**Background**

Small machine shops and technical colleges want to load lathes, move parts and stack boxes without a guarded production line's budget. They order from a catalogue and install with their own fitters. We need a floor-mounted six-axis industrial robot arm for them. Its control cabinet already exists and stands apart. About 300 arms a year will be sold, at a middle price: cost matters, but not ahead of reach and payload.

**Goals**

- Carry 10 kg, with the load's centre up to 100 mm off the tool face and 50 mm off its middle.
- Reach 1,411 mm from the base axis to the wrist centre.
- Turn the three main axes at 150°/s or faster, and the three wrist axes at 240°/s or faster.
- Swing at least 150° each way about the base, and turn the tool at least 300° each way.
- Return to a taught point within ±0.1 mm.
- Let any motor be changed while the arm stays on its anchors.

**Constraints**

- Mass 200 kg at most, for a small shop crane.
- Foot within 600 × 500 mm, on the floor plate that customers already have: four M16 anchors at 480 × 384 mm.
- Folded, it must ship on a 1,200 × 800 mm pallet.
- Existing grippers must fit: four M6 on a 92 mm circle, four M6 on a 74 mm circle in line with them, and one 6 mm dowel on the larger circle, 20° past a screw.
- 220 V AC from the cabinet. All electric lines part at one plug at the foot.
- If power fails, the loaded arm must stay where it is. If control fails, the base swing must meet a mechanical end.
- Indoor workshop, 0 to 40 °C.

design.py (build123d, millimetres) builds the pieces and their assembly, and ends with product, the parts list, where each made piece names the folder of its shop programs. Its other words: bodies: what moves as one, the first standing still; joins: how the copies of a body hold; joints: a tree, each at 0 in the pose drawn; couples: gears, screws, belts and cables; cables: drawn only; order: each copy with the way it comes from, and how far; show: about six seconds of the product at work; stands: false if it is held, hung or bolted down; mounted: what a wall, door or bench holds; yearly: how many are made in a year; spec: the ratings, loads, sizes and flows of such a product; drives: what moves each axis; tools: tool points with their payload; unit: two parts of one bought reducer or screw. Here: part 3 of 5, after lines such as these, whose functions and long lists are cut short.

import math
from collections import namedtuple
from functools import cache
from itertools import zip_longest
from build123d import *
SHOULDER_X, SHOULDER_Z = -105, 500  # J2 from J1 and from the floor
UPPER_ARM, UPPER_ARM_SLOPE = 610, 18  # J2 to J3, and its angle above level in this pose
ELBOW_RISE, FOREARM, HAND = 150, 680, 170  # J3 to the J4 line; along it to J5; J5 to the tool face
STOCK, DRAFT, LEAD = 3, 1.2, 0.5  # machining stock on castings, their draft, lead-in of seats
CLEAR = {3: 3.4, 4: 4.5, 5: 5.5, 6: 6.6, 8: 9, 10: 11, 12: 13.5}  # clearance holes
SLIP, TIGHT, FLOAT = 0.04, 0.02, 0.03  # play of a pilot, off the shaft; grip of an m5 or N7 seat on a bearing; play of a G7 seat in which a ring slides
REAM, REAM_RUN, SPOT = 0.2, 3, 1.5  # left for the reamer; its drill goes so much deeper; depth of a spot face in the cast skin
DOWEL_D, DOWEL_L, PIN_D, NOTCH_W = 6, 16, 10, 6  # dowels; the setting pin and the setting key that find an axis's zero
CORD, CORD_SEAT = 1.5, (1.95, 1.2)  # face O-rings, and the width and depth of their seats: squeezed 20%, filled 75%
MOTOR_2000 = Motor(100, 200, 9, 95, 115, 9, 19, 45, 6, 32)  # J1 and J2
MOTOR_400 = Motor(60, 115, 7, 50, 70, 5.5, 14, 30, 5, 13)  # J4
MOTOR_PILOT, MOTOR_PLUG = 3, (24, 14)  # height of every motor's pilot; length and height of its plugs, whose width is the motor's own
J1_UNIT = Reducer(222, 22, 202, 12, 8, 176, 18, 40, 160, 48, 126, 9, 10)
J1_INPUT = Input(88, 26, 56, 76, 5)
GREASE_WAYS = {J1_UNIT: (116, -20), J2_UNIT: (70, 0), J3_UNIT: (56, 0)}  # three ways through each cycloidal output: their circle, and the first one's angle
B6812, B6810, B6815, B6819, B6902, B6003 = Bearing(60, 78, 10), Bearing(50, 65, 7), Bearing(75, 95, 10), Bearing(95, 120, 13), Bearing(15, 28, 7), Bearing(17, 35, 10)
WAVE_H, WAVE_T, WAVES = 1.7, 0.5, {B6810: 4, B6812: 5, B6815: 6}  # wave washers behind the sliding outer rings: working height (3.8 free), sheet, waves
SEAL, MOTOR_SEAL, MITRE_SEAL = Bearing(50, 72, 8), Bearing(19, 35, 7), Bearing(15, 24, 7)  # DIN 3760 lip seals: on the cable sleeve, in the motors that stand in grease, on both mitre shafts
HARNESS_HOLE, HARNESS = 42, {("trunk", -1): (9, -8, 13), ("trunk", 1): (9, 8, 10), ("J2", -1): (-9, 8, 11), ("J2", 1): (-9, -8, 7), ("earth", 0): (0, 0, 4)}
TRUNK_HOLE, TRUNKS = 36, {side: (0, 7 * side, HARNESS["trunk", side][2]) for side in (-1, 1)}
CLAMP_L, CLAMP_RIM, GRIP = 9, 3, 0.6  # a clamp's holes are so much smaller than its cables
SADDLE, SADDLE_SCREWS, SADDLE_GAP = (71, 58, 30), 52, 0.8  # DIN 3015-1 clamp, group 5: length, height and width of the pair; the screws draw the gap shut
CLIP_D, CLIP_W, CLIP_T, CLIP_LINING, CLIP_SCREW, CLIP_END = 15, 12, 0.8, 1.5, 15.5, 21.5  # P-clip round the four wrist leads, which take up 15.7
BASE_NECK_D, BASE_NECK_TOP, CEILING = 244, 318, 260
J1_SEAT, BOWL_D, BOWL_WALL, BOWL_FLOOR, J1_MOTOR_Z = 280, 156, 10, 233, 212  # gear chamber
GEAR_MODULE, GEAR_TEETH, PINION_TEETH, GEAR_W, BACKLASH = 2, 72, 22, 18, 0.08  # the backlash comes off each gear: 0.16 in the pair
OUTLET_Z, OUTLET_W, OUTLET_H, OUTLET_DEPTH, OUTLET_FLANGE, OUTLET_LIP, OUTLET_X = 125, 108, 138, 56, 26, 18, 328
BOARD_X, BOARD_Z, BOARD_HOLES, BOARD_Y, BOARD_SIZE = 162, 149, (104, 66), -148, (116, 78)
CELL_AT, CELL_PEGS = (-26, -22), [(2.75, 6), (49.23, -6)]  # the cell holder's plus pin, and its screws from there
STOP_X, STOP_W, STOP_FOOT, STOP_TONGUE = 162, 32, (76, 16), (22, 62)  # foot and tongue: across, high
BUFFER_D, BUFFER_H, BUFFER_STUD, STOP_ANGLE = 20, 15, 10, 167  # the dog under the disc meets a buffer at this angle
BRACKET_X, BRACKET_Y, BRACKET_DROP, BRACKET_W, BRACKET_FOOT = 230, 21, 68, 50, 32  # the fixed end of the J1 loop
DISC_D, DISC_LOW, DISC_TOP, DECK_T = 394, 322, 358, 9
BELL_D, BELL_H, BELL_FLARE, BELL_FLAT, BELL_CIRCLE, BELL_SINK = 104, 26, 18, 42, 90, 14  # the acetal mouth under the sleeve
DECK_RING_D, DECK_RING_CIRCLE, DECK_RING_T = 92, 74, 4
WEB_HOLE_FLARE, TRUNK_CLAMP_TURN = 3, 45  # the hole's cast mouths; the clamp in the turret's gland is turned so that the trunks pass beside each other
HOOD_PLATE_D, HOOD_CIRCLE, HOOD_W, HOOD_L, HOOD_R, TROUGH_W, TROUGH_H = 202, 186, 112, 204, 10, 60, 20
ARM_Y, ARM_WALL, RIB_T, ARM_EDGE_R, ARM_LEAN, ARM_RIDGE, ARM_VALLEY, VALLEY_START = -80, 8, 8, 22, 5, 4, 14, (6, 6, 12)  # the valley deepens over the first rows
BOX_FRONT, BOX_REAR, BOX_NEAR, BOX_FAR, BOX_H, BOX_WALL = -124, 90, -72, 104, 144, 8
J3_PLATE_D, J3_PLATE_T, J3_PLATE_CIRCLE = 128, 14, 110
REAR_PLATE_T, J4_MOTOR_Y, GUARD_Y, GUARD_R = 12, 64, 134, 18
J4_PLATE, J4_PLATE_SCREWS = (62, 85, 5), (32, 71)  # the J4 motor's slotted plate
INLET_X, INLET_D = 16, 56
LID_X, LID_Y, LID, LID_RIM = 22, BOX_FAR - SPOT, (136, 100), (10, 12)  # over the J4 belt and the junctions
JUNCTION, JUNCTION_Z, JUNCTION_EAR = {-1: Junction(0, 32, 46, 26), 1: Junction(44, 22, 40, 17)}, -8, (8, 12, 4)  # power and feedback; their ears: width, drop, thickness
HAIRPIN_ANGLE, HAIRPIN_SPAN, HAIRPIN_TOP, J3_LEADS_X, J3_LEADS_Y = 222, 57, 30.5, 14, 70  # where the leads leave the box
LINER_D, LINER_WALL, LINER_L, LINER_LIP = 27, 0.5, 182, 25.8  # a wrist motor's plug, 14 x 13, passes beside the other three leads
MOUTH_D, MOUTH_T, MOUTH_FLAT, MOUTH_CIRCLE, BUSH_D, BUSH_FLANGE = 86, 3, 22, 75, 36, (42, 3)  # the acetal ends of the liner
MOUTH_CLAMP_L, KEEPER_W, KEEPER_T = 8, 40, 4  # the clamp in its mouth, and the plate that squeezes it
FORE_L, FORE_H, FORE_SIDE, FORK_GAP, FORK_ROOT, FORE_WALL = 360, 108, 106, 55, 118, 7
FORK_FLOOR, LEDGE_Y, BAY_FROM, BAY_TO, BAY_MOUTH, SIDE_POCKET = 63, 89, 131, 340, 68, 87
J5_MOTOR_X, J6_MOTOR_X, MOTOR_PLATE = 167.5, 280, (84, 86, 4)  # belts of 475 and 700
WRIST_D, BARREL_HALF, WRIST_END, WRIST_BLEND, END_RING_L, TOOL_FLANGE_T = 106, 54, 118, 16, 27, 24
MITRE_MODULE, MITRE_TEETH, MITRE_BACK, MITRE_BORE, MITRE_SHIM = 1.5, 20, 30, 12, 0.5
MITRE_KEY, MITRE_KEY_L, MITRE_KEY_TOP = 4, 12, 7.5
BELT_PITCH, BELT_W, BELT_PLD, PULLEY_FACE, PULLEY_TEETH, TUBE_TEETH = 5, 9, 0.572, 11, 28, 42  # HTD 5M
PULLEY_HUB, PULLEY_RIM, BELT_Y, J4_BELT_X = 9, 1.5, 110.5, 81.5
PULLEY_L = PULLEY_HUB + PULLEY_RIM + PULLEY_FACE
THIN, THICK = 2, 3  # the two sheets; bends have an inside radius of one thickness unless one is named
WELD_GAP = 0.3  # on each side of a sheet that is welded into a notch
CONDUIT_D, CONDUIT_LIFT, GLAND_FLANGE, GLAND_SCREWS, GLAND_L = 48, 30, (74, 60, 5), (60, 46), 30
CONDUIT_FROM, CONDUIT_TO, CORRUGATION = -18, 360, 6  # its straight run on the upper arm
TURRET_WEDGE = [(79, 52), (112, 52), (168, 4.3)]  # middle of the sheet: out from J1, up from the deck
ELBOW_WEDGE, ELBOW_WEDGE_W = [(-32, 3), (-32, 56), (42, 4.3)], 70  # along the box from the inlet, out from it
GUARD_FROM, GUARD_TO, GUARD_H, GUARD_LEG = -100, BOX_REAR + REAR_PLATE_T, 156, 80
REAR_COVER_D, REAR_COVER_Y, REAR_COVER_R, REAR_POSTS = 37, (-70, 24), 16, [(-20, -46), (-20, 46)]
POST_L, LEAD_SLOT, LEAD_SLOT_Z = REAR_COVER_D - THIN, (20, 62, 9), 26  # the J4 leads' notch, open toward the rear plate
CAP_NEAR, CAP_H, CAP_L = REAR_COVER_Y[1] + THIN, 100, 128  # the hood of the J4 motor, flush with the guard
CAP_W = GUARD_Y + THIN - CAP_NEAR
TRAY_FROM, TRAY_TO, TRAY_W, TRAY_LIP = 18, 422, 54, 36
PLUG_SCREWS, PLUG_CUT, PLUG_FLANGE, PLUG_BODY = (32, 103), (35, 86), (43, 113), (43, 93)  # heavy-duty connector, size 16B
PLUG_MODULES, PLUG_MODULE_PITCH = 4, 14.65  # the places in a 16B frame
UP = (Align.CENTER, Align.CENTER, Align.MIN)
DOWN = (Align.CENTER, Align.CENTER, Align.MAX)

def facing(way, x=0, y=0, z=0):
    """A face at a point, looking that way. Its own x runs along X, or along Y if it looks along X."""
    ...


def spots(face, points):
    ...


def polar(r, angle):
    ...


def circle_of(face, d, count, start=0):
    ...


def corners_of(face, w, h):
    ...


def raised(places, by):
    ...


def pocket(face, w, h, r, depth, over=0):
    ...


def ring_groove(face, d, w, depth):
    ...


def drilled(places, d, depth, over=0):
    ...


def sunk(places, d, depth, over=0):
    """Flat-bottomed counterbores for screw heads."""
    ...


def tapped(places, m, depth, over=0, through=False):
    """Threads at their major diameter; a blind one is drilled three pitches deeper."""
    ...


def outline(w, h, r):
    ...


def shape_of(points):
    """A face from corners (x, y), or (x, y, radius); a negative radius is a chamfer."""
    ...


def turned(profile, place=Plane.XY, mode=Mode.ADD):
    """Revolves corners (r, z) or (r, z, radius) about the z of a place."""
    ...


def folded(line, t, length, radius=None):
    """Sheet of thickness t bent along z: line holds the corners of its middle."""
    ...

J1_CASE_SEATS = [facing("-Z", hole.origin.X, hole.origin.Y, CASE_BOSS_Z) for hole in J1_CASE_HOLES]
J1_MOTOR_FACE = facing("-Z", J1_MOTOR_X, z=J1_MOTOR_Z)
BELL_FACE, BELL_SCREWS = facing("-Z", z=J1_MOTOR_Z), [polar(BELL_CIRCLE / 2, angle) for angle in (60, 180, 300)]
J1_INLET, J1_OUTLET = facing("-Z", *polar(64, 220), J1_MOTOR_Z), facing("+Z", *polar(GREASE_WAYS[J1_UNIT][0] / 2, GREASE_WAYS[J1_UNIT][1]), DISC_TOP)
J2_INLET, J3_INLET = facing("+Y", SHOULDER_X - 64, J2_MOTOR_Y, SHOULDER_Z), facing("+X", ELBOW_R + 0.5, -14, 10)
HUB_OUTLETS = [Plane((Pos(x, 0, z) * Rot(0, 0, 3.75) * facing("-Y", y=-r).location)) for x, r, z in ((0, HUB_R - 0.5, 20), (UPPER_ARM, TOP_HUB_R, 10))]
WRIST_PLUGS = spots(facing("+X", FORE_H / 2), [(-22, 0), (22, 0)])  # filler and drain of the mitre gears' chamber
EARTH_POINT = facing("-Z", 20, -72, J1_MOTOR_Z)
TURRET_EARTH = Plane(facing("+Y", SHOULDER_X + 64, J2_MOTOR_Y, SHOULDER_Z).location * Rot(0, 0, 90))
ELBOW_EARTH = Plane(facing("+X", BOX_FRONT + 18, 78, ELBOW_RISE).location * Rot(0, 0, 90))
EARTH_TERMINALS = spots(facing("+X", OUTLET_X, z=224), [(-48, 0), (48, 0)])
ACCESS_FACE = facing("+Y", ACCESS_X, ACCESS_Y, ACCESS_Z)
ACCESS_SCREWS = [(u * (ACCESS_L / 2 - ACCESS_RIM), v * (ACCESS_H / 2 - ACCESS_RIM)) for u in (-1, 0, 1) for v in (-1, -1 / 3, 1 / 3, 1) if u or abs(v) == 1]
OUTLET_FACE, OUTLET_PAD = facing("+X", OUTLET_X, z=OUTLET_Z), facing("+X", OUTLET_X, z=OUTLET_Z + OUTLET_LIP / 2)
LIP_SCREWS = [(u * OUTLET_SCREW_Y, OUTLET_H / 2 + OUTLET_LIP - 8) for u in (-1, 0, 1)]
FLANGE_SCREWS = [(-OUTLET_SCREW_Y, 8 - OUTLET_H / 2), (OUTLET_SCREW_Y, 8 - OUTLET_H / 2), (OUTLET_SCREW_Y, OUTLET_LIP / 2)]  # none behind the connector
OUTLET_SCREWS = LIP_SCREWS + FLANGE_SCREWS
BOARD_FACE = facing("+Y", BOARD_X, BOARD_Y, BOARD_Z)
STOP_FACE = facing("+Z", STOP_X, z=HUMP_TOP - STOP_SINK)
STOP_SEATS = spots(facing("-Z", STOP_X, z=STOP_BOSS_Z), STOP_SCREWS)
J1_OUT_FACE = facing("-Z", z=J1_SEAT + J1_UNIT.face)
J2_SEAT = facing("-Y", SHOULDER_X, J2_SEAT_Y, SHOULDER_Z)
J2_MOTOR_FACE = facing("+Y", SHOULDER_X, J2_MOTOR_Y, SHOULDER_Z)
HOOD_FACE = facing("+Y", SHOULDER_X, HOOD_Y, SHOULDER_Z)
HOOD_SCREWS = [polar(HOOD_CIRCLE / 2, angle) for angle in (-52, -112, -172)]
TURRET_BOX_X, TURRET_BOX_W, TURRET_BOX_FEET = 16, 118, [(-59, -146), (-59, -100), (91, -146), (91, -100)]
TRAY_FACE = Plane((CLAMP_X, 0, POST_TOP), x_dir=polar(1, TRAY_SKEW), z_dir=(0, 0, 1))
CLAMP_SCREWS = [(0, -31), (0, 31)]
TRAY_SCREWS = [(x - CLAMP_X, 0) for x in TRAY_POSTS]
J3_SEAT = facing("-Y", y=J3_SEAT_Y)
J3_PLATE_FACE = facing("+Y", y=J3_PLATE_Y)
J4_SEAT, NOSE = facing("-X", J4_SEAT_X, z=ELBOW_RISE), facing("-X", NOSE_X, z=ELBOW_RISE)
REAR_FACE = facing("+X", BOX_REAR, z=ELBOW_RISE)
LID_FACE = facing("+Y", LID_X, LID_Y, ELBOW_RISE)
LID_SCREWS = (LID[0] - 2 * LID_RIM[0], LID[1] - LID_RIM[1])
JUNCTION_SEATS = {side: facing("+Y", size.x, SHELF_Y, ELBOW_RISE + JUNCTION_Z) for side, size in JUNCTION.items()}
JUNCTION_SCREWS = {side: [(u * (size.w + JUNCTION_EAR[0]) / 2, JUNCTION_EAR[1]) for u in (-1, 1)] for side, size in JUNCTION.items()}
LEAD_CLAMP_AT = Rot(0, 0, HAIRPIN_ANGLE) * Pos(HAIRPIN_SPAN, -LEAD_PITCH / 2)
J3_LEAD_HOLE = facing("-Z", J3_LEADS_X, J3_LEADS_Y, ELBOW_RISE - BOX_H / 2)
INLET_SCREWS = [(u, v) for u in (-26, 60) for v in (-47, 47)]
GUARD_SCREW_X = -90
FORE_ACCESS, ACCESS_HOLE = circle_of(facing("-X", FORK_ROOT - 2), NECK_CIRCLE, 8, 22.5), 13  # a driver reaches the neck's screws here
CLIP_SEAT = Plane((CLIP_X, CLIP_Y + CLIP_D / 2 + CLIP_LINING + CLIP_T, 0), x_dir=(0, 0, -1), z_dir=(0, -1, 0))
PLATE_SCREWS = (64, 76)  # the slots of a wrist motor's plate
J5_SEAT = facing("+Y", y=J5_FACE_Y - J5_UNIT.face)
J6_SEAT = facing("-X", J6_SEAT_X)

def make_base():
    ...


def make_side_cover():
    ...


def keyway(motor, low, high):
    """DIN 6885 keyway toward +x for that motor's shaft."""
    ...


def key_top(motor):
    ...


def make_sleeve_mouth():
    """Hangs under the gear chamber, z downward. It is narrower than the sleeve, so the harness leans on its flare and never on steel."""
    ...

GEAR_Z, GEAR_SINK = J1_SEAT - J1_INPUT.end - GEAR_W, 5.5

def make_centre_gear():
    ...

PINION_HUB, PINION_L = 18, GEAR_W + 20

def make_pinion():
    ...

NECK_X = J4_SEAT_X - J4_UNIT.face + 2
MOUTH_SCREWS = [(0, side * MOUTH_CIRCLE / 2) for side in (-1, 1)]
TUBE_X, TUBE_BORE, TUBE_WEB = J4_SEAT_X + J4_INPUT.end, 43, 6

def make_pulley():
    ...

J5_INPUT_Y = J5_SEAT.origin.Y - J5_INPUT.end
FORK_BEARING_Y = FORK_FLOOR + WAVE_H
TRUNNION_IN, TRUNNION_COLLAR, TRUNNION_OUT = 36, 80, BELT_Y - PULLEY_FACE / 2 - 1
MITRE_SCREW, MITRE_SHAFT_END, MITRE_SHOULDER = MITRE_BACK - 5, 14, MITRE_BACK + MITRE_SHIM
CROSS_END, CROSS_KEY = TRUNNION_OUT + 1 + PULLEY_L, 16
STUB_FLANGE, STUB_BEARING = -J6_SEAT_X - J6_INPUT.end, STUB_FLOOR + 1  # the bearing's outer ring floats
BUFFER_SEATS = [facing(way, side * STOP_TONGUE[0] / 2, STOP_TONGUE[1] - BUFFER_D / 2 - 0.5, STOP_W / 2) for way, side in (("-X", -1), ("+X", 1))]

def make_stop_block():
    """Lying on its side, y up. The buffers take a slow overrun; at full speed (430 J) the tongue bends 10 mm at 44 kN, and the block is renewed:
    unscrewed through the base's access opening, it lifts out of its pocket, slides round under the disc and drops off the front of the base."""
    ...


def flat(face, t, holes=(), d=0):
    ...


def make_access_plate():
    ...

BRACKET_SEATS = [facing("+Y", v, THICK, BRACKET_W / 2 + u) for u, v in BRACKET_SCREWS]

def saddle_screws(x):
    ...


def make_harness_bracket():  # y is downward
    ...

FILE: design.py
def make_liner_keeper():
    with BuildPart() as keeper:
        add(flat(outline(KEEPER_W, MOUTH_D, 10), KEEPER_T, MOUTH_SCREWS, CLEAR[4]))
        drilled([facing("+Z", z=KEEPER_T)], LINER_D, KEEPER_T)
    return keeper.part


def motor_plate(size, slots, r):
    """A belt motor's plate; its slots give 2.75 mm each way to put the belt on and tighten it."""
    top = facing("+Z", z=size[2])
    with BuildPart() as plate:
        extrude(outline(*size[:2], r), amount=size[2])
        drilled([top], MOTOR_400.pilot + 0.4, size[2])
        for slot in corners_of(top, *slots):
            pocket(slot, 10, CLEAR[4], CLEAR[4] / 2 - 0.01, size[2])
        tapped(circle_of(top, MOTOR_400.circle, 4, 45), 4, size[2], through=True)
    return plate.part


def make_wrist_motor_plate():
    return motor_plate(MOTOR_PLATE, PLATE_SCREWS, 5)


def make_j4_motor_plate():
    return motor_plate(J4_PLATE, J4_PLATE_SCREWS, 8)


def make_belt_lid():
    with BuildPart() as lid:
        extrude(outline(*LID, 5), amount=THIN)
        drilled(corners_of(facing("+Z", z=THIN), *LID_SCREWS), CLEAR[4], THIN)
    return lid.part


def make_connector_box():
    side, rim, top = OUTLET_W / 2 - THIN / 2, OUTLET_W / 2 + OUTLET_FLANGE, OUTLET_DEPTH - THIN / 2
    wall = facing("-X", -OUTLET_W / 2, OUTLET_DEPTH / 2, OUTLET_H / 2)
    with BuildPart() as box:
        folded([(-rim, THIN / 2), (-side, THIN / 2), (-side, top), (side, top), (side, THIN / 2), (rim, THIN / 2)], THIN, OUTLET_H)
        drilled(spots(facing("+Y", y=THIN, z=OUTLET_H / 2), FLANGE_SCREWS), CLEAR[5], THIN)
        pocket(wall, *PLUG_CUT, 3, THIN)
        drilled(corners_of(wall, *PLUG_SCREWS), CLEAR[4], THIN)
    return box.part


def make_connector_box_end():
    half = OUTLET_W / 2
    return flat(shape_of([(-half, 0), (half, 0), (half, OUTLET_DEPTH, 2 * THIN), (-half, OUTLET_DEPTH, 2 * THIN)]), THIN)


def make_connector_box_lip():
    """Carries the flanges on round the top of the box."""
    low, rim, end = OUTLET_H / 2, OUTLET_W / 2 + OUTLET_FLANGE, OUTLET_W / 2 + WELD_GAP
    side = [(end, low + THIN), (end, low), (rim, low), (rim, low + OUTLET_LIP, 3)]
    return flat(shape_of(side + [(-x, *rest) for x, *rest in side[::-1]]), THIN, LIP_SCREWS, CLEAR[5])


def hood_outline(inset=0):
    """The J2 hood from its end; +y is down, toward the cable trough."""
    half, trough, low, r = HOOD_W / 2 - inset, TROUGH_W / 2 - inset, HOOD_W / 2 + TROUGH_H - inset, HOOD_R + THIN - inset
    return shape_of([(-half, -half, r), (half, -half, r), (half, half, r), (trough, half), (trough, low, 2 * THIN), (-trough, low, 2 * THIN), (-trough, half), (-half, half, r)])


def make_hood_plate():
    with BuildPart() as plate:
        add(flat(Face(Wire.make_circle(HOOD_PLATE_D / 2)), THICK, HOOD_SCREWS, CLEAR[5]))
        extrude(hood_outline(THIN), amount=THICK, mode=Mode.SUBTRACT)
    return plate.part


def hood_half():
    side = HOOD_W / 2 - THIN / 2
    folded([(-side, 0), (-side, side), (side, side), (side, 0)], THIN, HOOD_L, HOOD_R)


def make_hood_top():
    with BuildPart() as top:
        hood_half()
    return top.part


def make_hood_bottom():
    with BuildPart() as bottom:
        hood_half()
        pocket(facing("+Y", y=HOOD_W / 2, z=HOOD_L / 2 - 5), TROUGH_W - 2 * THIN - 4, HOOD_L, 3, THIN)  # open to the motor's plugs
    return bottom.part


def make_hood_trough():
    side, low = TROUGH_W / 2 - THIN / 2, TROUGH_H - THIN / 2
    with BuildPart() as trough:
        folded([(-side, 0), (-side, low), (side, low), (side, 0)], THIN, HOOD_L)
    return trough.part


def make_hood_cap():
    return flat(hood_outline(), THIN)


def gland_seat(wedge, width):
    """The middle of a wedge's slope, on its outer face; its x runs down the slope."""
    a, b = (Vector(*p, width / 2) for p in wedge[-2:])
    along = (b - a).normalized()
    return Plane((a + b) / 2 + along * 2, x_dir=along, z_dir=(-along.Y, along.X, 0)).offset(THICK / 2)


TURRET_GLAND = Plane(gland_seat(TURRET_WEDGE, TURRET_BOX_W).location * Pos(0, 12, 0) * Rot(0, 0, -90))
ELBOW_GLAND = Plane(gland_seat(ELBOW_WEDGE, ELBOW_WEDGE_W).location * Rot(0, 0, 180))


def wedge(line, width, gland):
    with BuildPart() as sheet:
        folded(line, THICK, width)
        drilled([gland], TRUNK_HOLE, THICK)
        drilled(corners_of(gland, *GLAND_SCREWS), CLEAR[5], THICK)
    return sheet.part


def make_turret_box():
    return wedge(TURRET_WEDGE, TURRET_BOX_W, TURRET_GLAND)


def make_turret_box_cheek():
    (a, top), (b, _), (c, low) = TURRET_WEDGE
    return flat(shape_of([(a, THICK), (c + 1, THICK), (c + 1, low + 1), (b + 0.5, top + THICK / 2, 5), (a, top + THICK / 2)]), THICK)


def make_turret_box_foot():
    near, far = TURRET_WEDGE[0][0] + 3, TURRET_WEDGE[-1][0] + 3  # it ends short of the upright's cast fillet
    return flat(Pos(TURRET_BOX_X, -(near + far) / 2) * outline(TURRET_BOX_W + 52, far - near, 18), THICK, TURRET_BOX_FEET, CLEAR[6])


def make_elbow_box():
    return wedge(ELBOW_WEDGE, ELBOW_WEDGE_W, ELBOW_GLAND)


def make_elbow_box_cheek():
    (a, _), (_, top), (c, low) = ELBOW_WEDGE
    return flat(shape_of([(a - THICK / 2, THICK), (c + 1, THICK), (c + 1, low + 1), (a - THICK / 2, top + 3.5, 2 * THICK)]), THICK)


def make_elbow_box_foot():
    with BuildPart() as foot:
        add(flat(Pos(20, 0) * outline(114, 110, 4), THICK, INLET_SCREWS, CLEAR[5]))
        drilled([facing("+Z", z=THICK)], INLET_D, THICK)
    return foot.part


def make_elbow_guard():
    side, web = GUARD_H / 2 - THIN / 2, THIN / 2
    with BuildPart() as guard:
        folded([(-side, THIN - GUARD_LEG), (-side, web), (side, web), (side, THIN - GUARD_LEG)], THIN, GUARD_TO - GUARD_FROM, GUARD_R)
        drilled([facing("+Y", 0, THIN, GUARD_SCREW_X - GUARD_FROM)], CLEAR[5], THIN)
        reach = J3_LEADS_X - GUARD_FROM + 22
        pocket(facing("+X", GUARD_H / 2, J3_LEADS_Y - GUARD_Y - 2, reach / 2 - 5), 44, reach + 10, 8, THIN)  # it slides off past the J3 leads
    return guard.part


def make_guard_end():
    """Closes the guard at the rear, above or below the J4 motor's hood."""
    near, far, low, high, cut = GUARD_Y + THIN - GUARD_LEG, GUARD_Y + THIN, CAP_H / 2, GUARD_H / 2, 7
    return flat(shape_of([(near, low), (far - cut, low), (far, low - cut), (far, high, GUARD_R + THIN), (near, high)]), THIN)


def make_rear_cover():
    side, back, length = BOX_H / 2 - 2 - THIN / 2, REAR_COVER_D - THIN / 2, REAR_COVER_Y[1] - REAR_COVER_Y[0]
    with BuildPart() as cover:
        folded([(-side, 0), (-side, back), (side, back), (side, 0)], THIN, length, REAR_COVER_R)
        drilled([facing("+Y", v, REAR_COVER_D, y - REAR_COVER_Y[0]) for y, v in REAR_POSTS], CLEAR[5], THIN)
    return cover.part


def make_rear_cover_side():
    half, r = BOX_H / 2 - 2, REAR_COVER_R + THIN
    return flat(shape_of([(-half, 0), (half, 0), (half, REAR_COVER_D, r), (-half, REAR_COVER_D, r)]), THIN)


def make_rear_cover_wall():
    with BuildPart() as wall:
        add(make_rear_cover_side())
        pocket(facing("+Z", LEAD_SLOT_Z, z=THIN), *LEAD_SLOT, THIN)
    return wall.part


def cap_half():
    side, top = CAP_W / 2 - THIN / 2, CAP_H / 2 - THIN / 2
    folded([(-side, 0), (-side, top), (side, top), (side, 0)], THIN, CAP_L, HOOD_R)


def make_motor_cap_top():
    with BuildPart() as top:
        cap_half()
        pocket(facing("-X", -CAP_W / 2, LEAD_SLOT_Z), *LEAD_SLOT, THIN)
    return top.part


def make_motor_cap_bottom():
    with BuildPart() as bottom:
        cap_half()
    return bottom.part


def make_motor_cap_end():
    return flat(outline(CAP_W, CAP_H, HOOD_R + THIN), THIN)


def make_conduit_tray():
    with BuildPart() as tray:
        folded([(TRAY_W / 2 - 4, THICK / 2), (-TRAY_W / 2, THICK / 2), (-TRAY_W / 2, TRAY_LIP)], THICK, TRAY_TO - TRAY_FROM)
        drilled([facing("+Y", 0, THICK, x - TRAY_FROM) for x, _ in TRAY_SCREWS], CLEAR[5], THICK)
    return tray.part


BOARD_T, BOARD_LIFT = 1.6, 12


def make_battery_board():
    with BuildPart() as board:
        extrude(outline(*BOARD_SIZE, 3), amount=BOARD_T)
        drilled(corners_of(facing("+Z", z=BOARD_T), *BOARD_HOLES), 4.3, BOARD_T)
        drilled(spots(facing("+Z", *CELL_AT, BOARD_T), CELL_PEGS), 2.64, BOARD_T)
    return board.part


# ================================================================ bought pieces
HEADS = {3: (5.5, 2.5), 4: (7, 3), 5: (8.5, 4), 6: (10, 5), 8: (13, 6), 10: (16, 8), 12: (18, 10)}  # ISO 4762: head, key
BUTTONS = {4: (7.6, 2.2, 2.5), 5: (9.5, 2.75, 3)}  # ISO 7380: head, height, key
NUTS, LUG_T = {4: (7, 3.2), 6: (10, 5.2)}, 0.8  # ISO 4032: across, height; ring terminal
WASHERS, TOOTHED = {4: (4.3, 9, 0.8), 5: (5.3, 10, 1), 6: (6.4, 12, 1.6)}, {5: (5.3, 10, 0.6), 6: (6.4, 11, 0.7)}  # ISO 7089 and DIN 6798 A: bore, outside, thickness


def hex_socket(z, across, depth):
    extrude(Plane.XY.offset(z) * shape_of([polar(across / math.sqrt(3), 60 * k) for k in range(6)]), amount=-depth, mode=Mode.SUBTRACT)


@cache
def make_cap_screw(m, length):
    with BuildPart() as screw:
        turned([(0, -length), (m / 2, -length, -0.1 * m), (m / 2, 0), (HEADS[m][0] / 2, 0), (HEADS[m][0] / 2, m, -0.1 * m), (0, m)])
        hex_socket(m, HEADS[m][1], 0.55 * m)
    return screw.part


@cache
def make_button_screw(m, length):
    head, high, key = BUTTONS[m]
    with BuildPart() as screw:
        turned([(0, -length), (m / 2, -length, -0.1 * m), (m / 2, 0), (head / 2, 0), (head / 2, 0.15 * high), (0.4 * head, 0.65 * high), (0.22 * head, high), (0, high)])
        hex_socket(high, key, 0.6 * high)
    return screw.part


@cache
def make_set_screw(m, length):
    with BuildPart() as screw:
        turned([(0, -length), (m / 2, -length, -0.12 * m), (m / 2, 0), (0, 0)])
        hex_socket(0, m / 2, 0.4 * length)
    return screw.part


@cache
def make_spacer(m, length, stud):
    """Hexagon spacer, male and female."""
    with BuildPart() as spacer:
        extrude(shape_of([polar((m + 3) / math.sqrt(3), 60 * k) for k in range(6)]), amount=length)
        Cylinder(m / 2, stud, align=DOWN)
        sunk([facing("+Z", z=length)], m, 2 * m)
    return spacer.part


def motor_section(motor):
    """A servo motor's frame: square, with its corners hollowed for the screws."""
    with BuildSketch() as section:
        Rectangle(motor.side, motor.side)
        with PolarLocations(motor.circle / 2 + motor.hole, 4, 45):
            SlotOverall(3.7 * motor.hole, 1.7 * motor.hole, mode=Mode.SUBTRACT)
        with PolarLocations(motor.circle / 2 + 15, 4, 45):
            Rectangle(30, 40, mode=Mode.SUBTRACT)
    return section.face()


def motor_socket(motor, z):
    """A keyed cable socket on the motor's +y side, with its plug."""
    with Locations((0, (motor.side + MOTOR_PLUG[1]) / 2, z)):
        Box(*MOTOR_PLUG, motor.plug)


@cache
def make_motor_stator(motor):
    with BuildPart() as stator:
        extrude(outline(motor.side, motor.side, 0.07 * motor.side), amount=-motor.flange)
        extrude(motor_section(motor), amount=-0.62 * motor.length)
        Cylinder((motor.pilot - SLIP) / 2, MOTOR_PILOT, align=UP)
        motor_socket(motor, -0.5 * motor.length)
        drilled(circle_of(Plane.XY, motor.circle, 4, 45), motor.hole, motor.flange)
        sunk([Plane.XY.offset(-motor.flange - 6)], 0.55 * motor.side + 1, motor.length)
        Hole(motor.shaft / 2 + 0.05)
        if motor.shaft == MOTOR_SEAL.bore:
            sunk([Plane.XY.offset(MOTOR_PILOT)], MOTOR_SEAL.outer, MOTOR_SEAL.width)
    return stator.part


@cache
def make_motor_brake(motor):
    with BuildPart() as brake:
        extrude(Plane.XY.offset(-0.62 * motor.length) * motor_section(motor), amount=-0.19 * motor.length)
        sunk([Plane.XY.offset(-0.68 * motor.length)], 0.7 * motor.side, 0.06 * motor.length)  # the friction disc turns here
        Hole(motor.shaft / 2 + 0.05)
    return brake.part


@cache
def make_motor_encoder(motor):
    with BuildPart() as encoder:
        extrude(Plane.XY.offset(-0.81 * motor.length) * motor_section(motor), amount=-0.19 * motor.length)
        chamfer(encoder.faces().sort_by(Axis.Z)[0].edges(), 0.8)
        motor_socket(motor, -0.9 * motor.length)
        sunk([Plane.XY.offset(-0.81 * motor.length)], 0.6 * motor.side, 0.13 * motor.length)
        end = facing("-Z", z=-motor.length)
        pocket(end, motor.side + 4, 0.16 * motor.side, 1, 0.6)  # the band across the cap, and its four sunk screws
        for screw in circle_of(end, 0.82 * motor.side, 4, 45):
            ring_groove(screw, 0.085 * motor.side, 0.6, 2)
            sunk([screw], 0.03 * motor.side, 1.5)
    return encoder.part


@cache
def make_motor_rotor(motor):
    shaft, core, disc, code, end = motor.shaft / 2 - 0.01, 0.275 * motor.side, 0.33 * motor.side, 0.25 * motor.side, motor.length
    with BuildPart() as rotor:
        turned([(0, motor.reach), (shaft, motor.reach, -LEAD), (shaft, -motor.flange - 6.2), (core, -motor.flange - 6.2), (core, 0.2 - 0.62 * end), (shaft, 0.2 - 0.62 * end),
                (shaft, -0.69 * end), (disc, -0.69 * end), (disc, -0.73 * end), (shaft, -0.73 * end), (shaft, -0.88 * end), (code, -0.88 * end), (code, -0.9 * end), (0, -0.9 * end)])
        if motor.shaft > 14:
            sunk([facing("+Z", z=motor.reach)], 6, 16)  # DIN 332 end thread
        extrude(facing("+X", key_top(motor), z=motor.reach / 2 + 2.5) * outline(motor.key - 0.02, motor.reach - 7, motor.key / 2 - 0.1), amount=-motor.key)
    return rotor.part


@cache
def make_reducer_case(unit, shaft=None):
    """A cycloidal reducer's case; or, round that input shaft, a strain wave unit's housing."""
    body, inner = (unit.body - SLIP) / 2, unit.out / 2 + 0.3
    inside = [(inner, 2), (shaft.d / 2 + 6.3, 2), (shaft.d / 2 + 6.3, -6), (shaft.d / 2 + 0.3, -6), (shaft.d / 2 + 0.3, -unit.low)] if shaft else [(inner, -unit.low)]
    groove = [] if shaft else [(body, -8.3), (body - 1.6, -8.3), (body - 1.6, -5.7), (body, -5.7)]
    places = circle_of(facing("+Z", z=unit.thick), unit.circle, unit.count, 180 / unit.count)
    with BuildPart() as case:
        turned([*inside, (body, -unit.low, -0.8), *groove, (body, 0), (unit.flange / 2, 0), (unit.flange / 2, unit.thick), (body, unit.thick), (body, unit.high, -LEAD), (inner, unit.high)])
        drilled(places, unit.screw if unit is J1_UNIT else CLEAR[unit.screw], unit.thick)
    return case.part


def output_threads(unit):
    return circle_of(facing("+Z", z=unit.face), unit.out_circle, unit.out_count, 15 if unit.out_count == 12 else 0)


@cache
def make_reducer_output(unit, shaft=None):
    outer = (unit.out - SLIP) / 2
    with BuildPart() as output:
        if unit is J1_UNIT:  # hollow, and bolted through from below
            turned([(shaft.d / 2 + 0.3, 2 - unit.low), (outer, 2 - unit.low), (outer, unit.face, -LEAD), (shaft.bore / 2, unit.face), (shaft.bore / 2, 20.3), (shaft.d / 2 + 0.3, 20.3)])
            drilled(output_threads(unit), CLEAR[10], 80)
            sunk(raised(output_threads(unit), -50), 17, 30)
        else:
            inner, low = (shaft.bore / 2 + 3.3, 2.3) if shaft else (17.3, 2 - unit.low)
            turned([(inner, low), (outer, low), (outer, unit.face, -LEAD), (inner, unit.face)])
            drilled(output_threads(unit), unit.out_screw, 2.5 * unit.out_screw)
        if unit in GREASE_WAYS:
            drilled(circle_of(facing("+Z", z=unit.face), GREASE_WAYS[unit][0], 3, GREASE_WAYS[unit][1]), 10, unit.face + unit.low)
    return output.part


def input_threads(shaft):
    return circle_of(facing("-Z", z=-shaft.end), shaft.circle, 6)


@cache
def make_hollow_input(unit, shaft):
    wave_generator = [(shaft.d / 2, -5.9), (shaft.d / 2 + 6, -5.9), (shaft.d / 2 + 6, 2.2), (shaft.bore / 2 + 3, 2.2), (shaft.bore / 2 + 3, unit.face - 1), (shaft.bore / 2, unit.face - 1)]
    top = [(shaft.d / 2, 20), (shaft.bore / 2, 20)] if unit is J1_UNIT else wave_generator
    with BuildPart() as hollow:
        turned([(shaft.bore / 2, -shaft.end), (shaft.d / 2, -shaft.end, -0.3), *top])
        drilled(input_threads(shaft), shaft.screw, 9)
    return hollow.part


INPUT_GEAR_TOP = 26


def make_input_gear(motor, motor_face):
    """The input gear that comes with a cycloidal reducer, bored for the motor whose face lies that far below the seat."""
    low, floor = MOTOR_PILOT + 2 - motor_face, motor.reach - motor_face
    with BuildPart() as gear:
        turned([(CLEAR[6] / 2, floor), (motor.shaft / 2, floor), (motor.shaft / 2, low, -LEAD), (17, low), (17, INPUT_GEAR_TOP, -1), (CLEAR[6] / 2, INPUT_GEAR_TOP)])
        keyway(motor, low, floor)
    return gear.part


def make_o_ring(unit):
    with BuildPart() as ring:
        with Locations((0, 0, -7)):
            Torus(unit.body / 2 - 0.8, 1)
    return ring.part


@cache
def make_face_seal(d):
    """An O-ring in its step, below the face at z = 0."""
    with BuildPart() as ring:
        with Locations((0, 0, -CORD_SEAT[1] / 2)):
            Torus((d + CORD_SEAT[0]) / 2, CORD / 2)
    return ring.part


@cache
def make_bearing_ring(size, outer):
    split_at = size.bore / 2 + (size.outer - size.bore) * 0.16
    a, b = (split_at + 0.05, size.outer / 2) if outer else (size.bore / 2, split_at)
    race = [(h, u * size.width) for h, u in ((0, 0.25), (0.8, 0.4), (0.8, 0.6), (0, 0.75))]  # the balls run in it, and keep the rings together
    with BuildPart() as ring:
        if outer:  # with the balls and seals, which stand back from its faces
            lip = size.outer / 2 - (size.outer - size.bore) * 0.15
            turned([(a, 0.4), (lip, 0.4), (lip, 0), (b, 0, -0.3), (b, size.width, -0.3), (lip, size.width), (lip, size.width - 0.4), (a, size.width - 0.4), *((a - h, z) for h, z in race[::-1])])
        else:
            turned([(a, 0, -0.3), (b, 0), *((b - h, z) for h, z in race), (b, size.width), (a, size.width, -0.3)])
    return ring.part


def make_circlip(size):
    """Sprung onto its groove's floor; it narrows from its back toward the two lugs."""
    r, off, eye = size.groove / 2, size.back / 5, size.gap / 2 + size.hole
    with BuildPart() as clip:
        with BuildSketch():
            with Locations((-off, 0)):
                Circle(r + size.back - off)
            Rectangle(r + size.lug + 1, 2 * (eye + size.hole), align=(Align.MIN, Align.CENTER))
            Circle(r + size.lug, mode=Mode.INTERSECT)
            Circle(r, mode=Mode.SUBTRACT)
            Rectangle(r + size.lug + 1, size.gap, align=(Align.MIN, Align.CENTER), mode=Mode.SUBTRACT)
            with Locations(*((r + size.lug / 2, side * eye) for side in (-1, 1))):
                Circle(size.hole / 2, mode=Mode.SUBTRACT)
        extrude(amount=size.thick)
    return clip.part


def make_wave_washer(size):
    """Presses on the outer ring of that bearing."""
    rise = (WAVE_H - WAVE_T) / 2
    rims = [Edge.make_spline([(*polar(r, angle), rise + rise * math.cos(math.radians(WAVES[size] * angle))) for angle in range(0, 360, 5)], periodic=True) for r in (size.outer / 2 - 3, size.outer / 2 - 0.2)]
    with BuildPart() as washer:
        extrude(Face.make_surface_from_curves(*rims), amount=WAVE_T, dir=(0, 0, 1))
    return washer.part


@cache
def make_lip_seal(size):
    """Its open side, +z, faces the grease."""
    r, outer, w, k = size.bore / 2, size.outer / 2 + 0.15, size.width, min(1, (size.outer - size.bore) / 16)
    lip = [(r + k * h, z) for h, z in ((2.6, 2.2), (2.8, w - 0.5), (1.8, w - 0.5), (-0.1 / k, 0.72 * w), (1.6, 2.2), (1.8, 0))]
    with BuildPart() as seal:
        turned([(outer, 0, -0.7), (outer, w, -0.7), (outer - 3 * k, w), (outer - 3 * k, 2.2), *lip])
    return seal.part


def make_mitre_gear():  # its spiral teeth are drawn straight
    """Apex at the origin, hub toward +z."""
    pitch, m = MITRE_MODULE * MITRE_TEETH / 2, MITRE_MODULE
    root = (pitch - 1.2 * m / math.sqrt(2), pitch + 1.2 * m / math.sqrt(2))
    flank = [(0.93 * m, -1.3 * m), (0.88 * m, -0.5 * m), (0.745 * m, 0), (0.56 * m, 0.5 * m), (0.32 * m, m)]
    heel = [Vector(pitch + h / math.sqrt(2), side * t, pitch - h / math.sqrt(2)) for side in (1, -1) for t, h in flank[::side]]
    tooth = Solid.make_loft([Wire.make_polygon([p * size for p in heel]) for size in (0.7, 0.995)], ruled=True)
    with BuildPart() as gear:
        turned([(MITRE_BORE / 2, root[1] * 2 / 3), (root[0] * 2 / 3, root[1] * 2 / 3), root, (12, root[1] + root[0] - 12), (12, MITRE_BACK, -LEAD), (MITRE_BORE / 2, MITRE_BACK)])
        with PolarLocations(0, MITRE_TEETH):
            add(tooth)
        drilled([facing("+X", 12, z=MITRE_SCREW)], 4, 8)
        Box(MITRE_KEY_TOP + 0.3, MITRE_KEY, MITRE_BACK, align=(Align.MIN, Align.CENTER, Align.MIN), mode=Mode.SUBTRACT)  # DIN 6885 keyway
    return gear.part


def belt_lie(n1, n2, centres):
    """Pitch radii of two pulleys, the slant of the belt's runs and their length."""
    r1, r2 = (n * BELT_PITCH / (2 * math.pi) for n in (n1, n2))
    slant = math.asin((r1 - r2) / centres)
    return r1, r2, slant, centres * math.cos(slant)


def make_belt(n1, n2, centres):
    """HTD 5M belt round a pulley at the origin, with a groove on -x, and one at x = centres."""
    r1, r2, a, run = belt_lie(n1, n2, centres)
    first, second = r1 * (math.pi / 2 + a), r2 * (math.pi / 2 - a)
    half = first + run + second

    def point(s, h):
        if s > half or s < 0:
            x, y = point(-s if s < 0 else 2 * half - s, h)
            return x, -y
        if s < first:
            return polar(r1 + h, 180 - math.degrees(s / r1))
        if s < first + run:
            return (r1 + h) * math.sin(a) + (s - first) * math.cos(a), (r1 + h) * math.cos(a) - (s - first) * math.sin(a)
        x, y = polar(r2 + h, math.degrees((half - s) / r2))
        return centres + x, y

    teeth, back = round(2 * half / BELT_PITCH), 1.17
    flank = [(1.9, 0), (1.52, 0.35), (1.36, 1.2), (0.6, 1.96)]  # root radius, 3.05 across, round tip
    tooth = [(-u, depth) for u, depth in flank] + flank[::-1]
    inside = Wire.make_polygon([point(2 * half * k / teeth + u, 0.02 - BELT_PLD - depth) for k in range(teeth) for u, depth in tooth])
    marks = [point(s, back) for s in (-first, 0, first, first + run, half, half + second)]
    outside = Wire([Edge.make_three_point_arc(*marks[:3]), Edge.make_line(*marks[2:4]), Edge.make_three_point_arc(*marks[3:]), Edge.make_line(marks[5], marks[0])])
    with BuildPart() as belt:
        extrude(Plane.XY.offset(-BELT_W / 2) * Face(outside, [inside]), amount=BELT_W, dir=(0, 0, 1))
    return belt.part


@cache
def make_key(w, length):
    with BuildPart() as key:
        extrude(outline(w - 0.02, length - 0.1, w / 2 - 0.02), amount=w)
    return key.part


@cache
def make_dowel():
    with BuildPart() as dowel:
        turned([(0, 0), (DOWEL_D / 2, 0, -0.6), (DOWEL_D / 2, DOWEL_L, -0.6), (0, DOWEL_L)])
    return dowel.part


@cache
def make_buffer():
    with BuildPart() as buffer:
        turned([(0, -BUFFER_STUD), (3, -BUFFER_STUD, -0.6), (3, 0), (BUFFER_D / 2, 0), (BUFFER_D / 2, BUFFER_H, 2), (0, BUFFER_H)])
    return buffer.part


@cache
def make_washer(inside, outside, t):
    with BuildPart() as washer:
        turned([(inside / 2, 0), (outside / 2, 0), (outside / 2, t), (inside / 2, t)])
    return washer.part


@cache
def make_earth_lug():
    with BuildPart() as lug:
        extrude(Pos(5, 0) * outline(20, 10, 4.9), amount=LUG_T)
        with Locations((14, 0, 0)):
            Box(10, 5, 5, align=UP)
        Hole(2.65)
    return lug.part


def make_edge_grommet():
    """A U-section that clips over the edge of both sheets."""
    w, length, r = LEAD_SLOT
    with BuildPart() as grommet:
        extrude(outline(w + 0.3, length + 0.3, r), amount=2 * THIN)
        for z in (-0.8, 2 * THIN - 0.1):
            extrude(Plane.XY.offset(z) * outline(w + 4, length + 4, r + 2), amount=0.9)
        pocket(facing("+Z", z=2 * THIN + 1), w - 5, length - 5, r - 2.5, 2 * THIN + 2)
        split(bisect_by=facing("+Y", y=0.5))
    return grommet.part


def make_gland():
    """Flanged fitting for the conduit, bored for the trunks' clamp."""
    inner, socket = CONDUIT_D / 2 - 4, CONDUIT_D / 2 + 0.3
    with BuildPart() as gland:
        extrude(outline(*GLAND_FLANGE[:2], 6), amount=GLAND_FLANGE[2])
        turned([(0, 0), (socket + 3.5, 0), (socket + 3.5, GLAND_L - 8), (socket + 5, GLAND_L - 8), (socket + 5, GLAND_L, -1), (0, GLAND_L)])
        turned([(0, 3), (inner, 3), (inner, 8), (socket, 8), (socket, GLAND_L), (0, GLAND_L)], mode=Mode.SUBTRACT)
        drilled([facing("+Z", z=3)], TRUNK_HOLE, 3)
        drilled(corners_of(facing("+Z", z=GLAND_FLANGE[2]), *GLAND_SCREWS), CLEAR[5], GLAND_FLANGE[2])
    return gland.part


@cache
def make_nut(m, across, height):
    with BuildPart() as nut:
        extrude(shape_of([polar(across / math.sqrt(3), 60 * k) for k in range(6)]), amount=height)
        Hole(m / 2)
    return nut.part


def make_split_clamp(hole, cables, rim=CLAMP_RIM, length=CLAMP_L, collar=None):  # drawn without its slits
    """Rubber insert that is closed round its cables once their plugs have passed. collar: diameter and length of a second rim, so that it is caught both ways."""
    r, end = hole / 2 + 0.2, length + (collar[1] if collar else 0)
    with BuildPart() as clamp:
        turned([(0, 0), (r, 0), *([(r, length), (collar[0] / 2 + 0.2, length), (collar[0] / 2 + 0.2, end, -1)] if collar else [(r, end, -1)]), (0, end)])
        if rim:
            Cylinder(r + rim, rim, align=DOWN)
        for x, y, d in cables.values():
            drilled([facing("+Z", x, y, end)], d - GRIP, end + rim)
    return clamp.part


def make_saddle():  # drawn without its ribs
    """One half of the base's screwed clamp; the harness runs along z."""
    length, high, w = SADDLE
    with BuildPart() as half:
        extrude(Pos(0, (high + SADDLE_GAP) / 4) * outline(length, (high - SADDLE_GAP) / 2, 2), amount=w)
        drilled([facing("+Z", z=w)], HARNESS_HOLE, w)
        drilled([facing("+Y", side * SADDLE_SCREWS / 2, high / 2, w / 2) for side in (-1, 1)], CLEAR[6], high / 2)
    return half.part


CLIP_AXIS, CLIP_LEGS = CLIP_D / 2 + CLIP_LINING + CLIP_T, 2 * CLIP_T + 0.2

def make_p_clip_band():
    r, bend, upper = CLIP_AXIS - CLIP_T / 2, 1.5 + CLIP_T / 2, CLIP_LEGS - CLIP_T / 2
    fall = math.degrees(math.asin((CLIP_AXIS - upper - bend) / (r + bend)))
    knee = polar(r + bend, fall)[0]
    with BuildPart() as band:
        with BuildLine(Plane.XZ) as path:
            Line((CLIP_END, CLIP_T / 2), (0, CLIP_T / 2))
            CenterArc((0, CLIP_AXIS), r, -90, -270 - fall)
            CenterArc((knee, upper + bend), bend, 180 - fall, 90 + fall)
            Line((knee, upper), (CLIP_END, upper))
        with BuildSketch(facing("-X", CLIP_END, z=CLIP_T / 2)):
            Rectangle(CLIP_W, CLIP_T)
        sweep(path=path.line)
        drilled([facing("+Z", CLIP_SCREW, z=CLIP_LEGS)], WASHERS[5][0], CLIP_LEGS)
        fillet(band.edges().filter_by(Axis.Z).group_by(Axis.X)[-1], 0.4 * CLIP_W)
    return band.part


def make_p_clip_lining():
    with BuildPart() as lining:
        with BuildSketch(Plane.YZ) as channel:  # it grips the band's edges
            with Locations((0, CLIP_LINING / 2)):
                Rectangle(CLIP_W + 2.4, CLIP_LINING + 2 * CLIP_T)
            with Locations((0, CLIP_T / 2)):
                Rectangle(CLIP_W + 0.1, CLIP_T + 0.1, mode=Mode.SUBTRACT)
            with Locations((0, -0.5)):
                Rectangle(CLIP_W - 4, 1.2, mode=Mode.SUBTRACT)
        extrude(amount=6.7)
        revolve(channel.sketch, axis=Axis((0, 0, CLIP_AXIS), (0, 1, 0)), revolution_arc=293)
        split(bisect_by=Plane.XY)
    return lining.part


def make_junction(side):
    """A keyed plug, latched in its socket, whose back lies on the shelf at z = 0. Power and feedback differ in size, so neither plug enters the other's socket."""
    (_, w, length, high), (ear, drop, t) = JUNCTION[side], JUNCTION_EAR
    with BuildPart() as junction:
        extrude(Pos(0, length / 4) * outline(w, length / 2, 2), amount=high)
        extrude(Pos(0, drop) * outline(w + 2 * ear, 12, 3), amount=t)
        extrude(Pos(0, -length / 4 + 1, 2.5) * outline(w - 4, length / 2 + 2, 2), amount=high - 5)
        with Locations((0, 0, high - 3)):
            Box(8, 16, 5, align=UP)
        drilled(spots(facing("+Z", z=t), JUNCTION_SCREWS[side]), CLEAR[4], t)
    return junction.part


CLAMP_EAR = 43


def make_conduit_clamp():  # its two halves are drawn as one
    with BuildPart() as clamp:
        with BuildSketch(Plane.YZ):
            add(shape_of([(-37, 0), (37, 0), (37, CLAMP_EAR, 2), (-37, CLAMP_EAR, 2)]))
            with Locations((0, CONDUIT_LIFT)):
                Circle(CONDUIT_D / 2 + 4)
                Circle(CONDUIT_D / 2, mode=Mode.SUBTRACT)
        extrude(amount=11, both=True)
        drilled(spots(facing("+Z", z=CLAMP_EAR), CLAMP_SCREWS), CLEAR[5], CLAMP_EAR)
    return clamp.part


def make_conduit():
    """The corrugated conduit where it lies straight; its two free loops are among the cables."""
    crest, root, length = CONDUIT_D / 2, CONDUIT_D / 2 - 2.5, CONDUIT_TO - CONDUIT_FROM
    ribs = [(r, z + u * CORRUGATION) for z in range(0, length, CORRUGATION) for r, u in ((root, 0.15), (crest, 0.3), (crest, 0.7), (root, 0.85))]
    with BuildPart() as conduit:
        turned([(root - 1, 0), (root, 0), *ribs, (root, length), (root - 1, length)])
    return conduit.part


def make_blanking_plug():
    """Its head stops it, and has a lip to pry under."""
    r = ACCESS_HOLE / 2
    with BuildPart() as plug:
        turned([(0, -0.5), (r - 1, -0.5), (r - 1, -8), (r + 0.2, -8, -0.4), (r + 0.2, 0), (r + 1, 0), (r + 1, 0.6), (r + 2, 0.6), (r + 2, 1.6, -0.4), (0, 1.6)])
    return plug.part


def make_connector():
    """Bulkhead housing with its keyed modular insert and locking lever."""
    with BuildPart() as housing:
        extrude(outline(*PLUG_FLANGE, 5), amount=4)
        extrude(outline(*PLUG_BODY, 5), amount=28)
        extrude(outline(PLUG_CUT[0] - 1, PLUG_CUT[1] - 1, 3), amount=-14)
        pocket(facing("+Z", z=28), *PLUG_CUT, 3, 14)
        with Locations((0, 0, 14)):
            with GridLocations(0, PLUG_MODULE_PITCH, 1, PLUG_MODULES):
                Box(30, 14, 10, align=UP)
        with Locations((0, 1.5 - PLUG_CUT[1] / 2, 14)):
            Box(4, 4, 14, align=UP)
        with Locations((23, 0, 22)):
            Box(4, PLUG_CUT[1], 10)
        drilled(corners_of(facing("+Z", z=4), *PLUG_SCREWS), CLEAR[4], 4)
    return housing.part


# ================================================================ where the links and units stand
def on(link, places):
    return [link * place.location for place in places]


def motor_at(face, turn=0):
    """A motor bolted to that face, turned about its shaft."""
    return face * Rot(180, 0, 0) * Rot(0, 0, turn)


def motor_screws(place, motor, washer=0):
    return on(place, circle_of(facing("-Z", z=-motor.flange - washer), motor.circle, 4, 45))


def case_screws(place, unit, z):
    return on(place, circle_of(facing("+Z", z=z), unit.circle, unit.count, 180 / unit.count))


def set_screw_at(place, r, z):
    return place * facing("+X", r, z=z).location


FLOOR = Location()
ARM = Plane((SHOULDER_X, ARM_Y, SHOULDER_Z), x_dir=(polar(1, UPPER_ARM_SLOPE)[0], 0, polar(1, UPPER_ARM_SLOPE)[1]), z_dir=(0, -1, 0)).location
ELBOW = Pos(SHOULDER_X + polar(UPPER_ARM, UPPER_ARM_SLOPE)[0], 0, SHOULDER_Z + polar(UPPER_ARM, UPPER_ARM_SLOPE)[1])
WRIST = ELBOW * Pos(-FOREARM, 0, ELBOW_RISE)
J1, J2, J3, J4, J5, J6 = Pos(0, 0, J1_SEAT), J2_SEAT.location, ELBOW * J3_SEAT.location, ELBOW * J4_SEAT.location, WRIST * J5_SEAT.location, WRIST * J6_SEAT.location
HUB, TOP_HUB = ARM * Rot(0, 0, -7.5), ARM * Pos(UPPER_ARM, 0, 0) * Rot(0, 0, -7.5)
J3_PLATE, REAR, NECK = ELBOW * J3_PLATE_FACE.location, ELBOW * REAR_FACE.location, ELBOW * facing("-X", NECK_X, z=ELBOW_RISE).location
J5_PLATE, J6_PLATE = WRIST * facing("-Y", J5_MOTOR_X, -LEDGE_Y).location, WRIST * facing("+Y", J6_MOTOR_X, LEDGE_Y).location
M1, M2, M3 = motor_at(J1_MOTOR_FACE.location, -90), motor_at(J2_MOTOR_FACE.location, 180), motor_at(J3_PLATE * Pos(0, 0, J3_PLATE_T))
J4_PLATE_AT = REAR * Pos(J4_MOTOR_Y, 0, REAR_PLATE_T)
M4, M5, M6 = motor_at(J4_PLATE_AT * Pos(0, 0, J4_PLATE[2]), 180), J5_PLATE * Rot(0, 0, -90), J6_PLATE * Rot(0, 0, 90)
R1, R4, R5 = M1 * Rot(0, 0, 90 + 180 / PINION_TEETH), *(at * Rot(0, 0, 180 / PULLEY_TEETH) for at in (M4, M5))  # rotors, turned so that their teeth mesh
PINION, ON_SHAFT = R1 * Pos(0, 0, MOTOR_PILOT + 2), Pos(0, 0, BELT_Y + PULLEY_FACE / 2 - PULLEY_L - LEDGE_Y)
CROSS, STUB = WRIST * facing("+Y").location, WRIST * facing("-X").location * Rot(0, 0, 180 / MITRE_TEETH)
PULLEYS = [R4 * Pos(0, 0, BOX_REAR + REAR_PLATE_T + J4_PLATE[2] - J4_BELT_X + PULLEY_FACE / 2 - PULLEY_L), R5 * ON_SHAFT, M6 * ON_SHAFT, CROSS * facing("-Z", z=CROSS_END).location]
J5_PULLEY, TUBE = WRIST * facing("-Y", y=J5_INPUT_Y).location, ELBOW * facing("+X", TUBE_X, z=ELBOW_RISE).location
TOOL = WRIST * facing("-X", TOOL_FLANGE_T - HAND).location
COVERS = [WRIST * facing(way, y=side * FORE_SIDE).location for way, side in (("-Y", -1), ("+Y", 1))]
OUTLET = Plane((OUTLET_X, 0, OUTLET_Z + OUTLET_H / 2), x_dir=(0, 1, 0), z_dir=(0, 0, -1)).location
CONNECTOR = OUTLET * facing("-X", -OUTLET_W / 2, OUTLET_DEPTH / 2, OUTLET_H / 2).location
BRACKET = Plane((BRACKET_X - BRACKET_W / 2, BRACKET_Y, CEILING), x_dir=(0, -1, 0), z_dir=(1, 0, 0)).location
STOP = Plane((STOP_X - STOP_W / 2, 0, STOP_FACE.origin.Z), x_dir=(0, 1, 0), z_dir=(1, 0, 0)).location
EARTHS = [EARTH_POINT.location, TURRET_EARTH.location, ELBOW * ELBOW_EARTH.location]
GREASE_PLUGS = on(FLOOR, (J1_INLET, J1_OUTLET, J2_INLET)) + on(ARM, HUB_OUTLETS) + on(ELBOW, [J3_INLET]) + on(WRIST, WRIST_PLUGS)
BOARD, HOOD = BOARD_FACE.offset(BOARD_LIFT).location, HOOD_FACE.offset(THICK).location
TURRET_BOX = Plane((TURRET_BOX_X + TURRET_BOX_W / 2, 0, DISC_TOP), x_dir=(0, -1, 0), z_dir=(-1, 0, 0)).location
ELBOW_BOX = ELBOW * facing("-Z", INLET_X, BOX_NEAR, ELBOW_RISE + ELBOW_WEDGE_W / 2).location
GLANDS = [TURRET_BOX * TURRET_GLAND.location, ELBOW_BOX * ELBOW_GLAND.location]
TRAY = ARM * TRAY_FACE.location
GUARD = ELBOW * Plane((GUARD_FROM, GUARD_Y, ELBOW_RISE), x_dir=(0, 0, -1), z_dir=(1, 0, 0)).location
REAR_COVER = ELBOW * Plane((BOX_REAR + REAR_PLATE_T, REAR_COVER_Y[0], ELBOW_RISE), x_dir=(0, 0, 1), z_dir=(0, 1, 0)).location
CAP, MOUTH, LID_AT = REAR * Pos(CAP_NEAR + CAP_W / 2, 0, REAR_PLATE_T), REAR * Pos(0, 0, REAR_PLATE_T), ELBOW * LID_FACE.location
JUNCTIONS = {side: ELBOW * seat.location for side, seat in JUNCTION_SEATS.items()}
HARNESS_CLAMP, DECK_CLAMP = BRACKET * Pos(-SADDLE[1] / 2, BRACKET_DROP, (BRACKET_W - SADDLE[2]) / 2), facing("-Z", z=DISC_TOP + DECK_RING_T).location
TRUNK_CLAMPS = [gland * Pos(0, 0, -THICK) * Rot(0, 0, turn) for gland, turn in zip(GLANDS, (-TRUNK_CLAMP_TURN, 0))]
LEAD_CLAMP, LEAD_BUSH, HAIRPIN, CLIP = REAR * LEAD_CLAMP_AT, ELBOW * facing("+Z", *J3_LEAD_HOLE.origin).location, MOUTH * Rot(0, 0, HAIRPIN_ANGLE), WRIST * CLIP_SEAT.location
GEAR_BEARING, FORK_BEARING, STUB_BEARING_AT = Pos(0, 0, BOWL_FLOOR + WAVE_H - B6812.width), CROSS * Pos(0, 0, FORK_BEARING_Y), STUB * Pos(0, 0, STUB_BEARING)
CROSS_BEARINGS = [CROSS * Pos(0, 0, z) for z in (TRUNNION_IN, TRUNNION_OUT - B6902.width)]

if __name__ == "__main__":
    cap, button = make_cap_screw, make_button_screw
    side_cover, motor_pulley, wrist_plate, mitre_gear, gland = make_side_cover(), make_pulley(), make_wrist_motor_plate(), make_mitre_gear(), make_gland()
    outlet_end, turret_cheek, elbow_cheek, blanking_plug, guard_end = make_connector_box_end(), make_turret_box_cheek(), make_elbow_box_cheek(), make_blanking_plug(), make_guard_end()
    saddle, trunk_clamp = make_saddle(), make_split_clamp(TRUNK_HOLE, TRUNKS)
    assembly = Compound(children=[
        FLOOR * make_base(),  # Base-1
        Pos(0, 0, J1_MOTOR_Z) * make_lip_seal(SEAL),  # Lip seal-1
        BELL_FACE.location * make_sleeve_mouth(),  # Sleeve mouth-1
        *[at * cap(4, 20) for at in on(FLOOR, spots(BELL_FACE.offset(BELL_H - BELL_SINK), BELL_SCREWS))],  # Sleeve mouth screw
        *[at * Pos(0, 0, -1) * make_set_screw(8, 10) for at in GREASE_PLUGS],  # Grease plug
        *[at * make_earth_lug() for at in EARTHS],  # Earth lug
        *[at * Pos(0, 0, LUG_T) * make_washer(*TOOTHED[5]) for at in EARTHS],  # Earth lock washer
        *[at * Pos(0, 0, LUG_T + TOOTHED[5][2]) * cap(5, 10) for at in EARTHS],  # Earth screw
        *[at * button(5, 8) for at in on(FLOOR, EARTH_TERMINALS)],  # Earth terminal screw
        STOP * make_stop_block(),  # Stop block-1
        *[at * cap(12, 55) for at in on(FLOOR, raised(STOP_SEATS, -SPOT))],  # Stop block screw
        *[at * make_buffer() for at in on(STOP, BUFFER_SEATS)],  # Stop buffer
        J1 * make_reducer_case(J1_UNIT),  # J1 reducer case-1
        J1 * make_reducer_output(J1_UNIT, J1_INPUT),  # J1 reducer output-1
        J1 * make_hollow_input(J1_UNIT, J1_INPUT),  # J1 reducer input-1
        J1 * make_o_ring(J1_UNIT),  # J1 O-ring-1
        *[at * cap(8, 50) for at in on(FLOOR, raised(J1_CASE_SEATS, -SPOT))],  # J1 case screw
        *[at * cap(10, 65) for at in on(FLOOR, circle_of(J1_OUT_FACE.offset(50), J1_UNIT.out_circle, J1_UNIT.out_count))],  # J1 output screw
        Pos(0, 0, GEAR_Z) * make_centre_gear(),  # Centre gear-1
        *[at * cap(5, 20) for at in on(FLOOR, circle_of(facing("-Z", z=GEAR_Z + GEAR_SINK), J1_INPUT.circle, 6))],  # Centre gear screw
        GEAR_BEARING * make_bearing_ring(B6812, True),  # Gear bearing outer ring-1
        GEAR_BEARING * make_bearing_ring(B6812, False),  # Gear bearing inner ring-1
        GEAR_BEARING * Pos(0, 0, -WAVE_H) * make_wave_washer(B6812),  # Gear wave washer-1
        *[at * make_motor_stator(MOTOR_2000) for at in (M1, M2)],  # Main motor stator
        *[at * make_motor_brake(MOTOR_2000) for at in (M1, M2)],  # Main motor brake
        *[at * make_motor_encoder(MOTOR_2000) for at in (M1, M2)],  # Main motor encoder
        *[at * Pos(0, 0, MOTOR_PILOT - MOTOR_SEAL.width) * make_lip_seal(MOTOR_SEAL) for at in (M1, M2)],  # Main motor seal
        *[at * make_motor_rotor(MOTOR_2000) for at in (R1, M2)],  # Main motor rotor
        *[at * cap(8, 20) for at in motor_screws(M1, MOTOR_2000) + motor_screws(M2, MOTOR_2000)],  # Main motor screw
        *[at * make_face_seal(MOTOR_2000.pilot) for at in on(FLOOR, (J1_MOTOR_FACE, J2_MOTOR_FACE))],  # Main motor O-ring
        PINION * make_pinion(),  # Pinion-1
        set_screw_at(PINION, key_top(MOTOR_2000) + 6, PINION_HUB / 2) * make_set_screw(6, 6),  # Pinion set screw-1
        BRACKET * make_harness_bracket(),  # Harness bracket-1
        *[at * cap(5, 12) for at in on(BRACKET, BRACKET_SEATS)],  # Bracket screw
        HARNESS_CLAMP * make_split_clamp(HARNESS_HOLE, HARNESS, length=SADDLE[2], collar=(HARNESS_HOLE + 2 * CLAMP_RIM, CLAMP_RIM)),  # Harness clamp-1
        *[HARNESS_CLAMP * Rot(0, 0, turn) * saddle for turn in (-90, 90)],  # Harness saddle
        *[at * make_washer(*WASHERS[6]) for at in on(BRACKET, saddle_screws(-SADDLE[1]))],  # Saddle washer
        *[at * cap(6, 70) for at in on(BRACKET, saddle_screws(-SADDLE[1] - WASHERS[6][2]))],  # Saddle screw
        *[at * make_nut(6, *NUTS[6]) for at in on(BRACKET, saddle_screws(THICK + NUTS[6][1]))],  # Saddle nut
        *[at * make_spacer(4, BOARD_LIFT, 12) for at in on(FLOOR, corners_of(BOARD_FACE, *BOARD_HOLES))],  # Board spacer
        BOARD * make_battery_board(),  # Battery board-1
        *[at * cap(4, 8) for at in on(BOARD, corners_of(facing("+Z", z=BOARD_T), *BOARD_HOLES))],  # Board screw
        ACCESS_FACE.location * make_access_plate(),  # Access plate-1
        *[at * button(5, 10) for at in on(FLOOR, spots(ACCESS_FACE.offset(THICK), ACCESS_SCREWS))],  # Access plate screw
        OUTLET * make_connector_box(),  # Connector box-1
        *[OUTLET * Pos(0, 0, z) * outlet_end for z in (-THIN, OUTLET_H)],  # Connector box end
        OUTLET_FACE.location * make_connector_box_lip(),  # Connector box lip-1
        *[at * button(5, 10) for at in on(FLOOR, spots(OUTLET_FACE.offset(THIN), OUTLET_SCREWS))],  # Connector box screw
        CONNECTOR * make_connector(),  # Connector-1
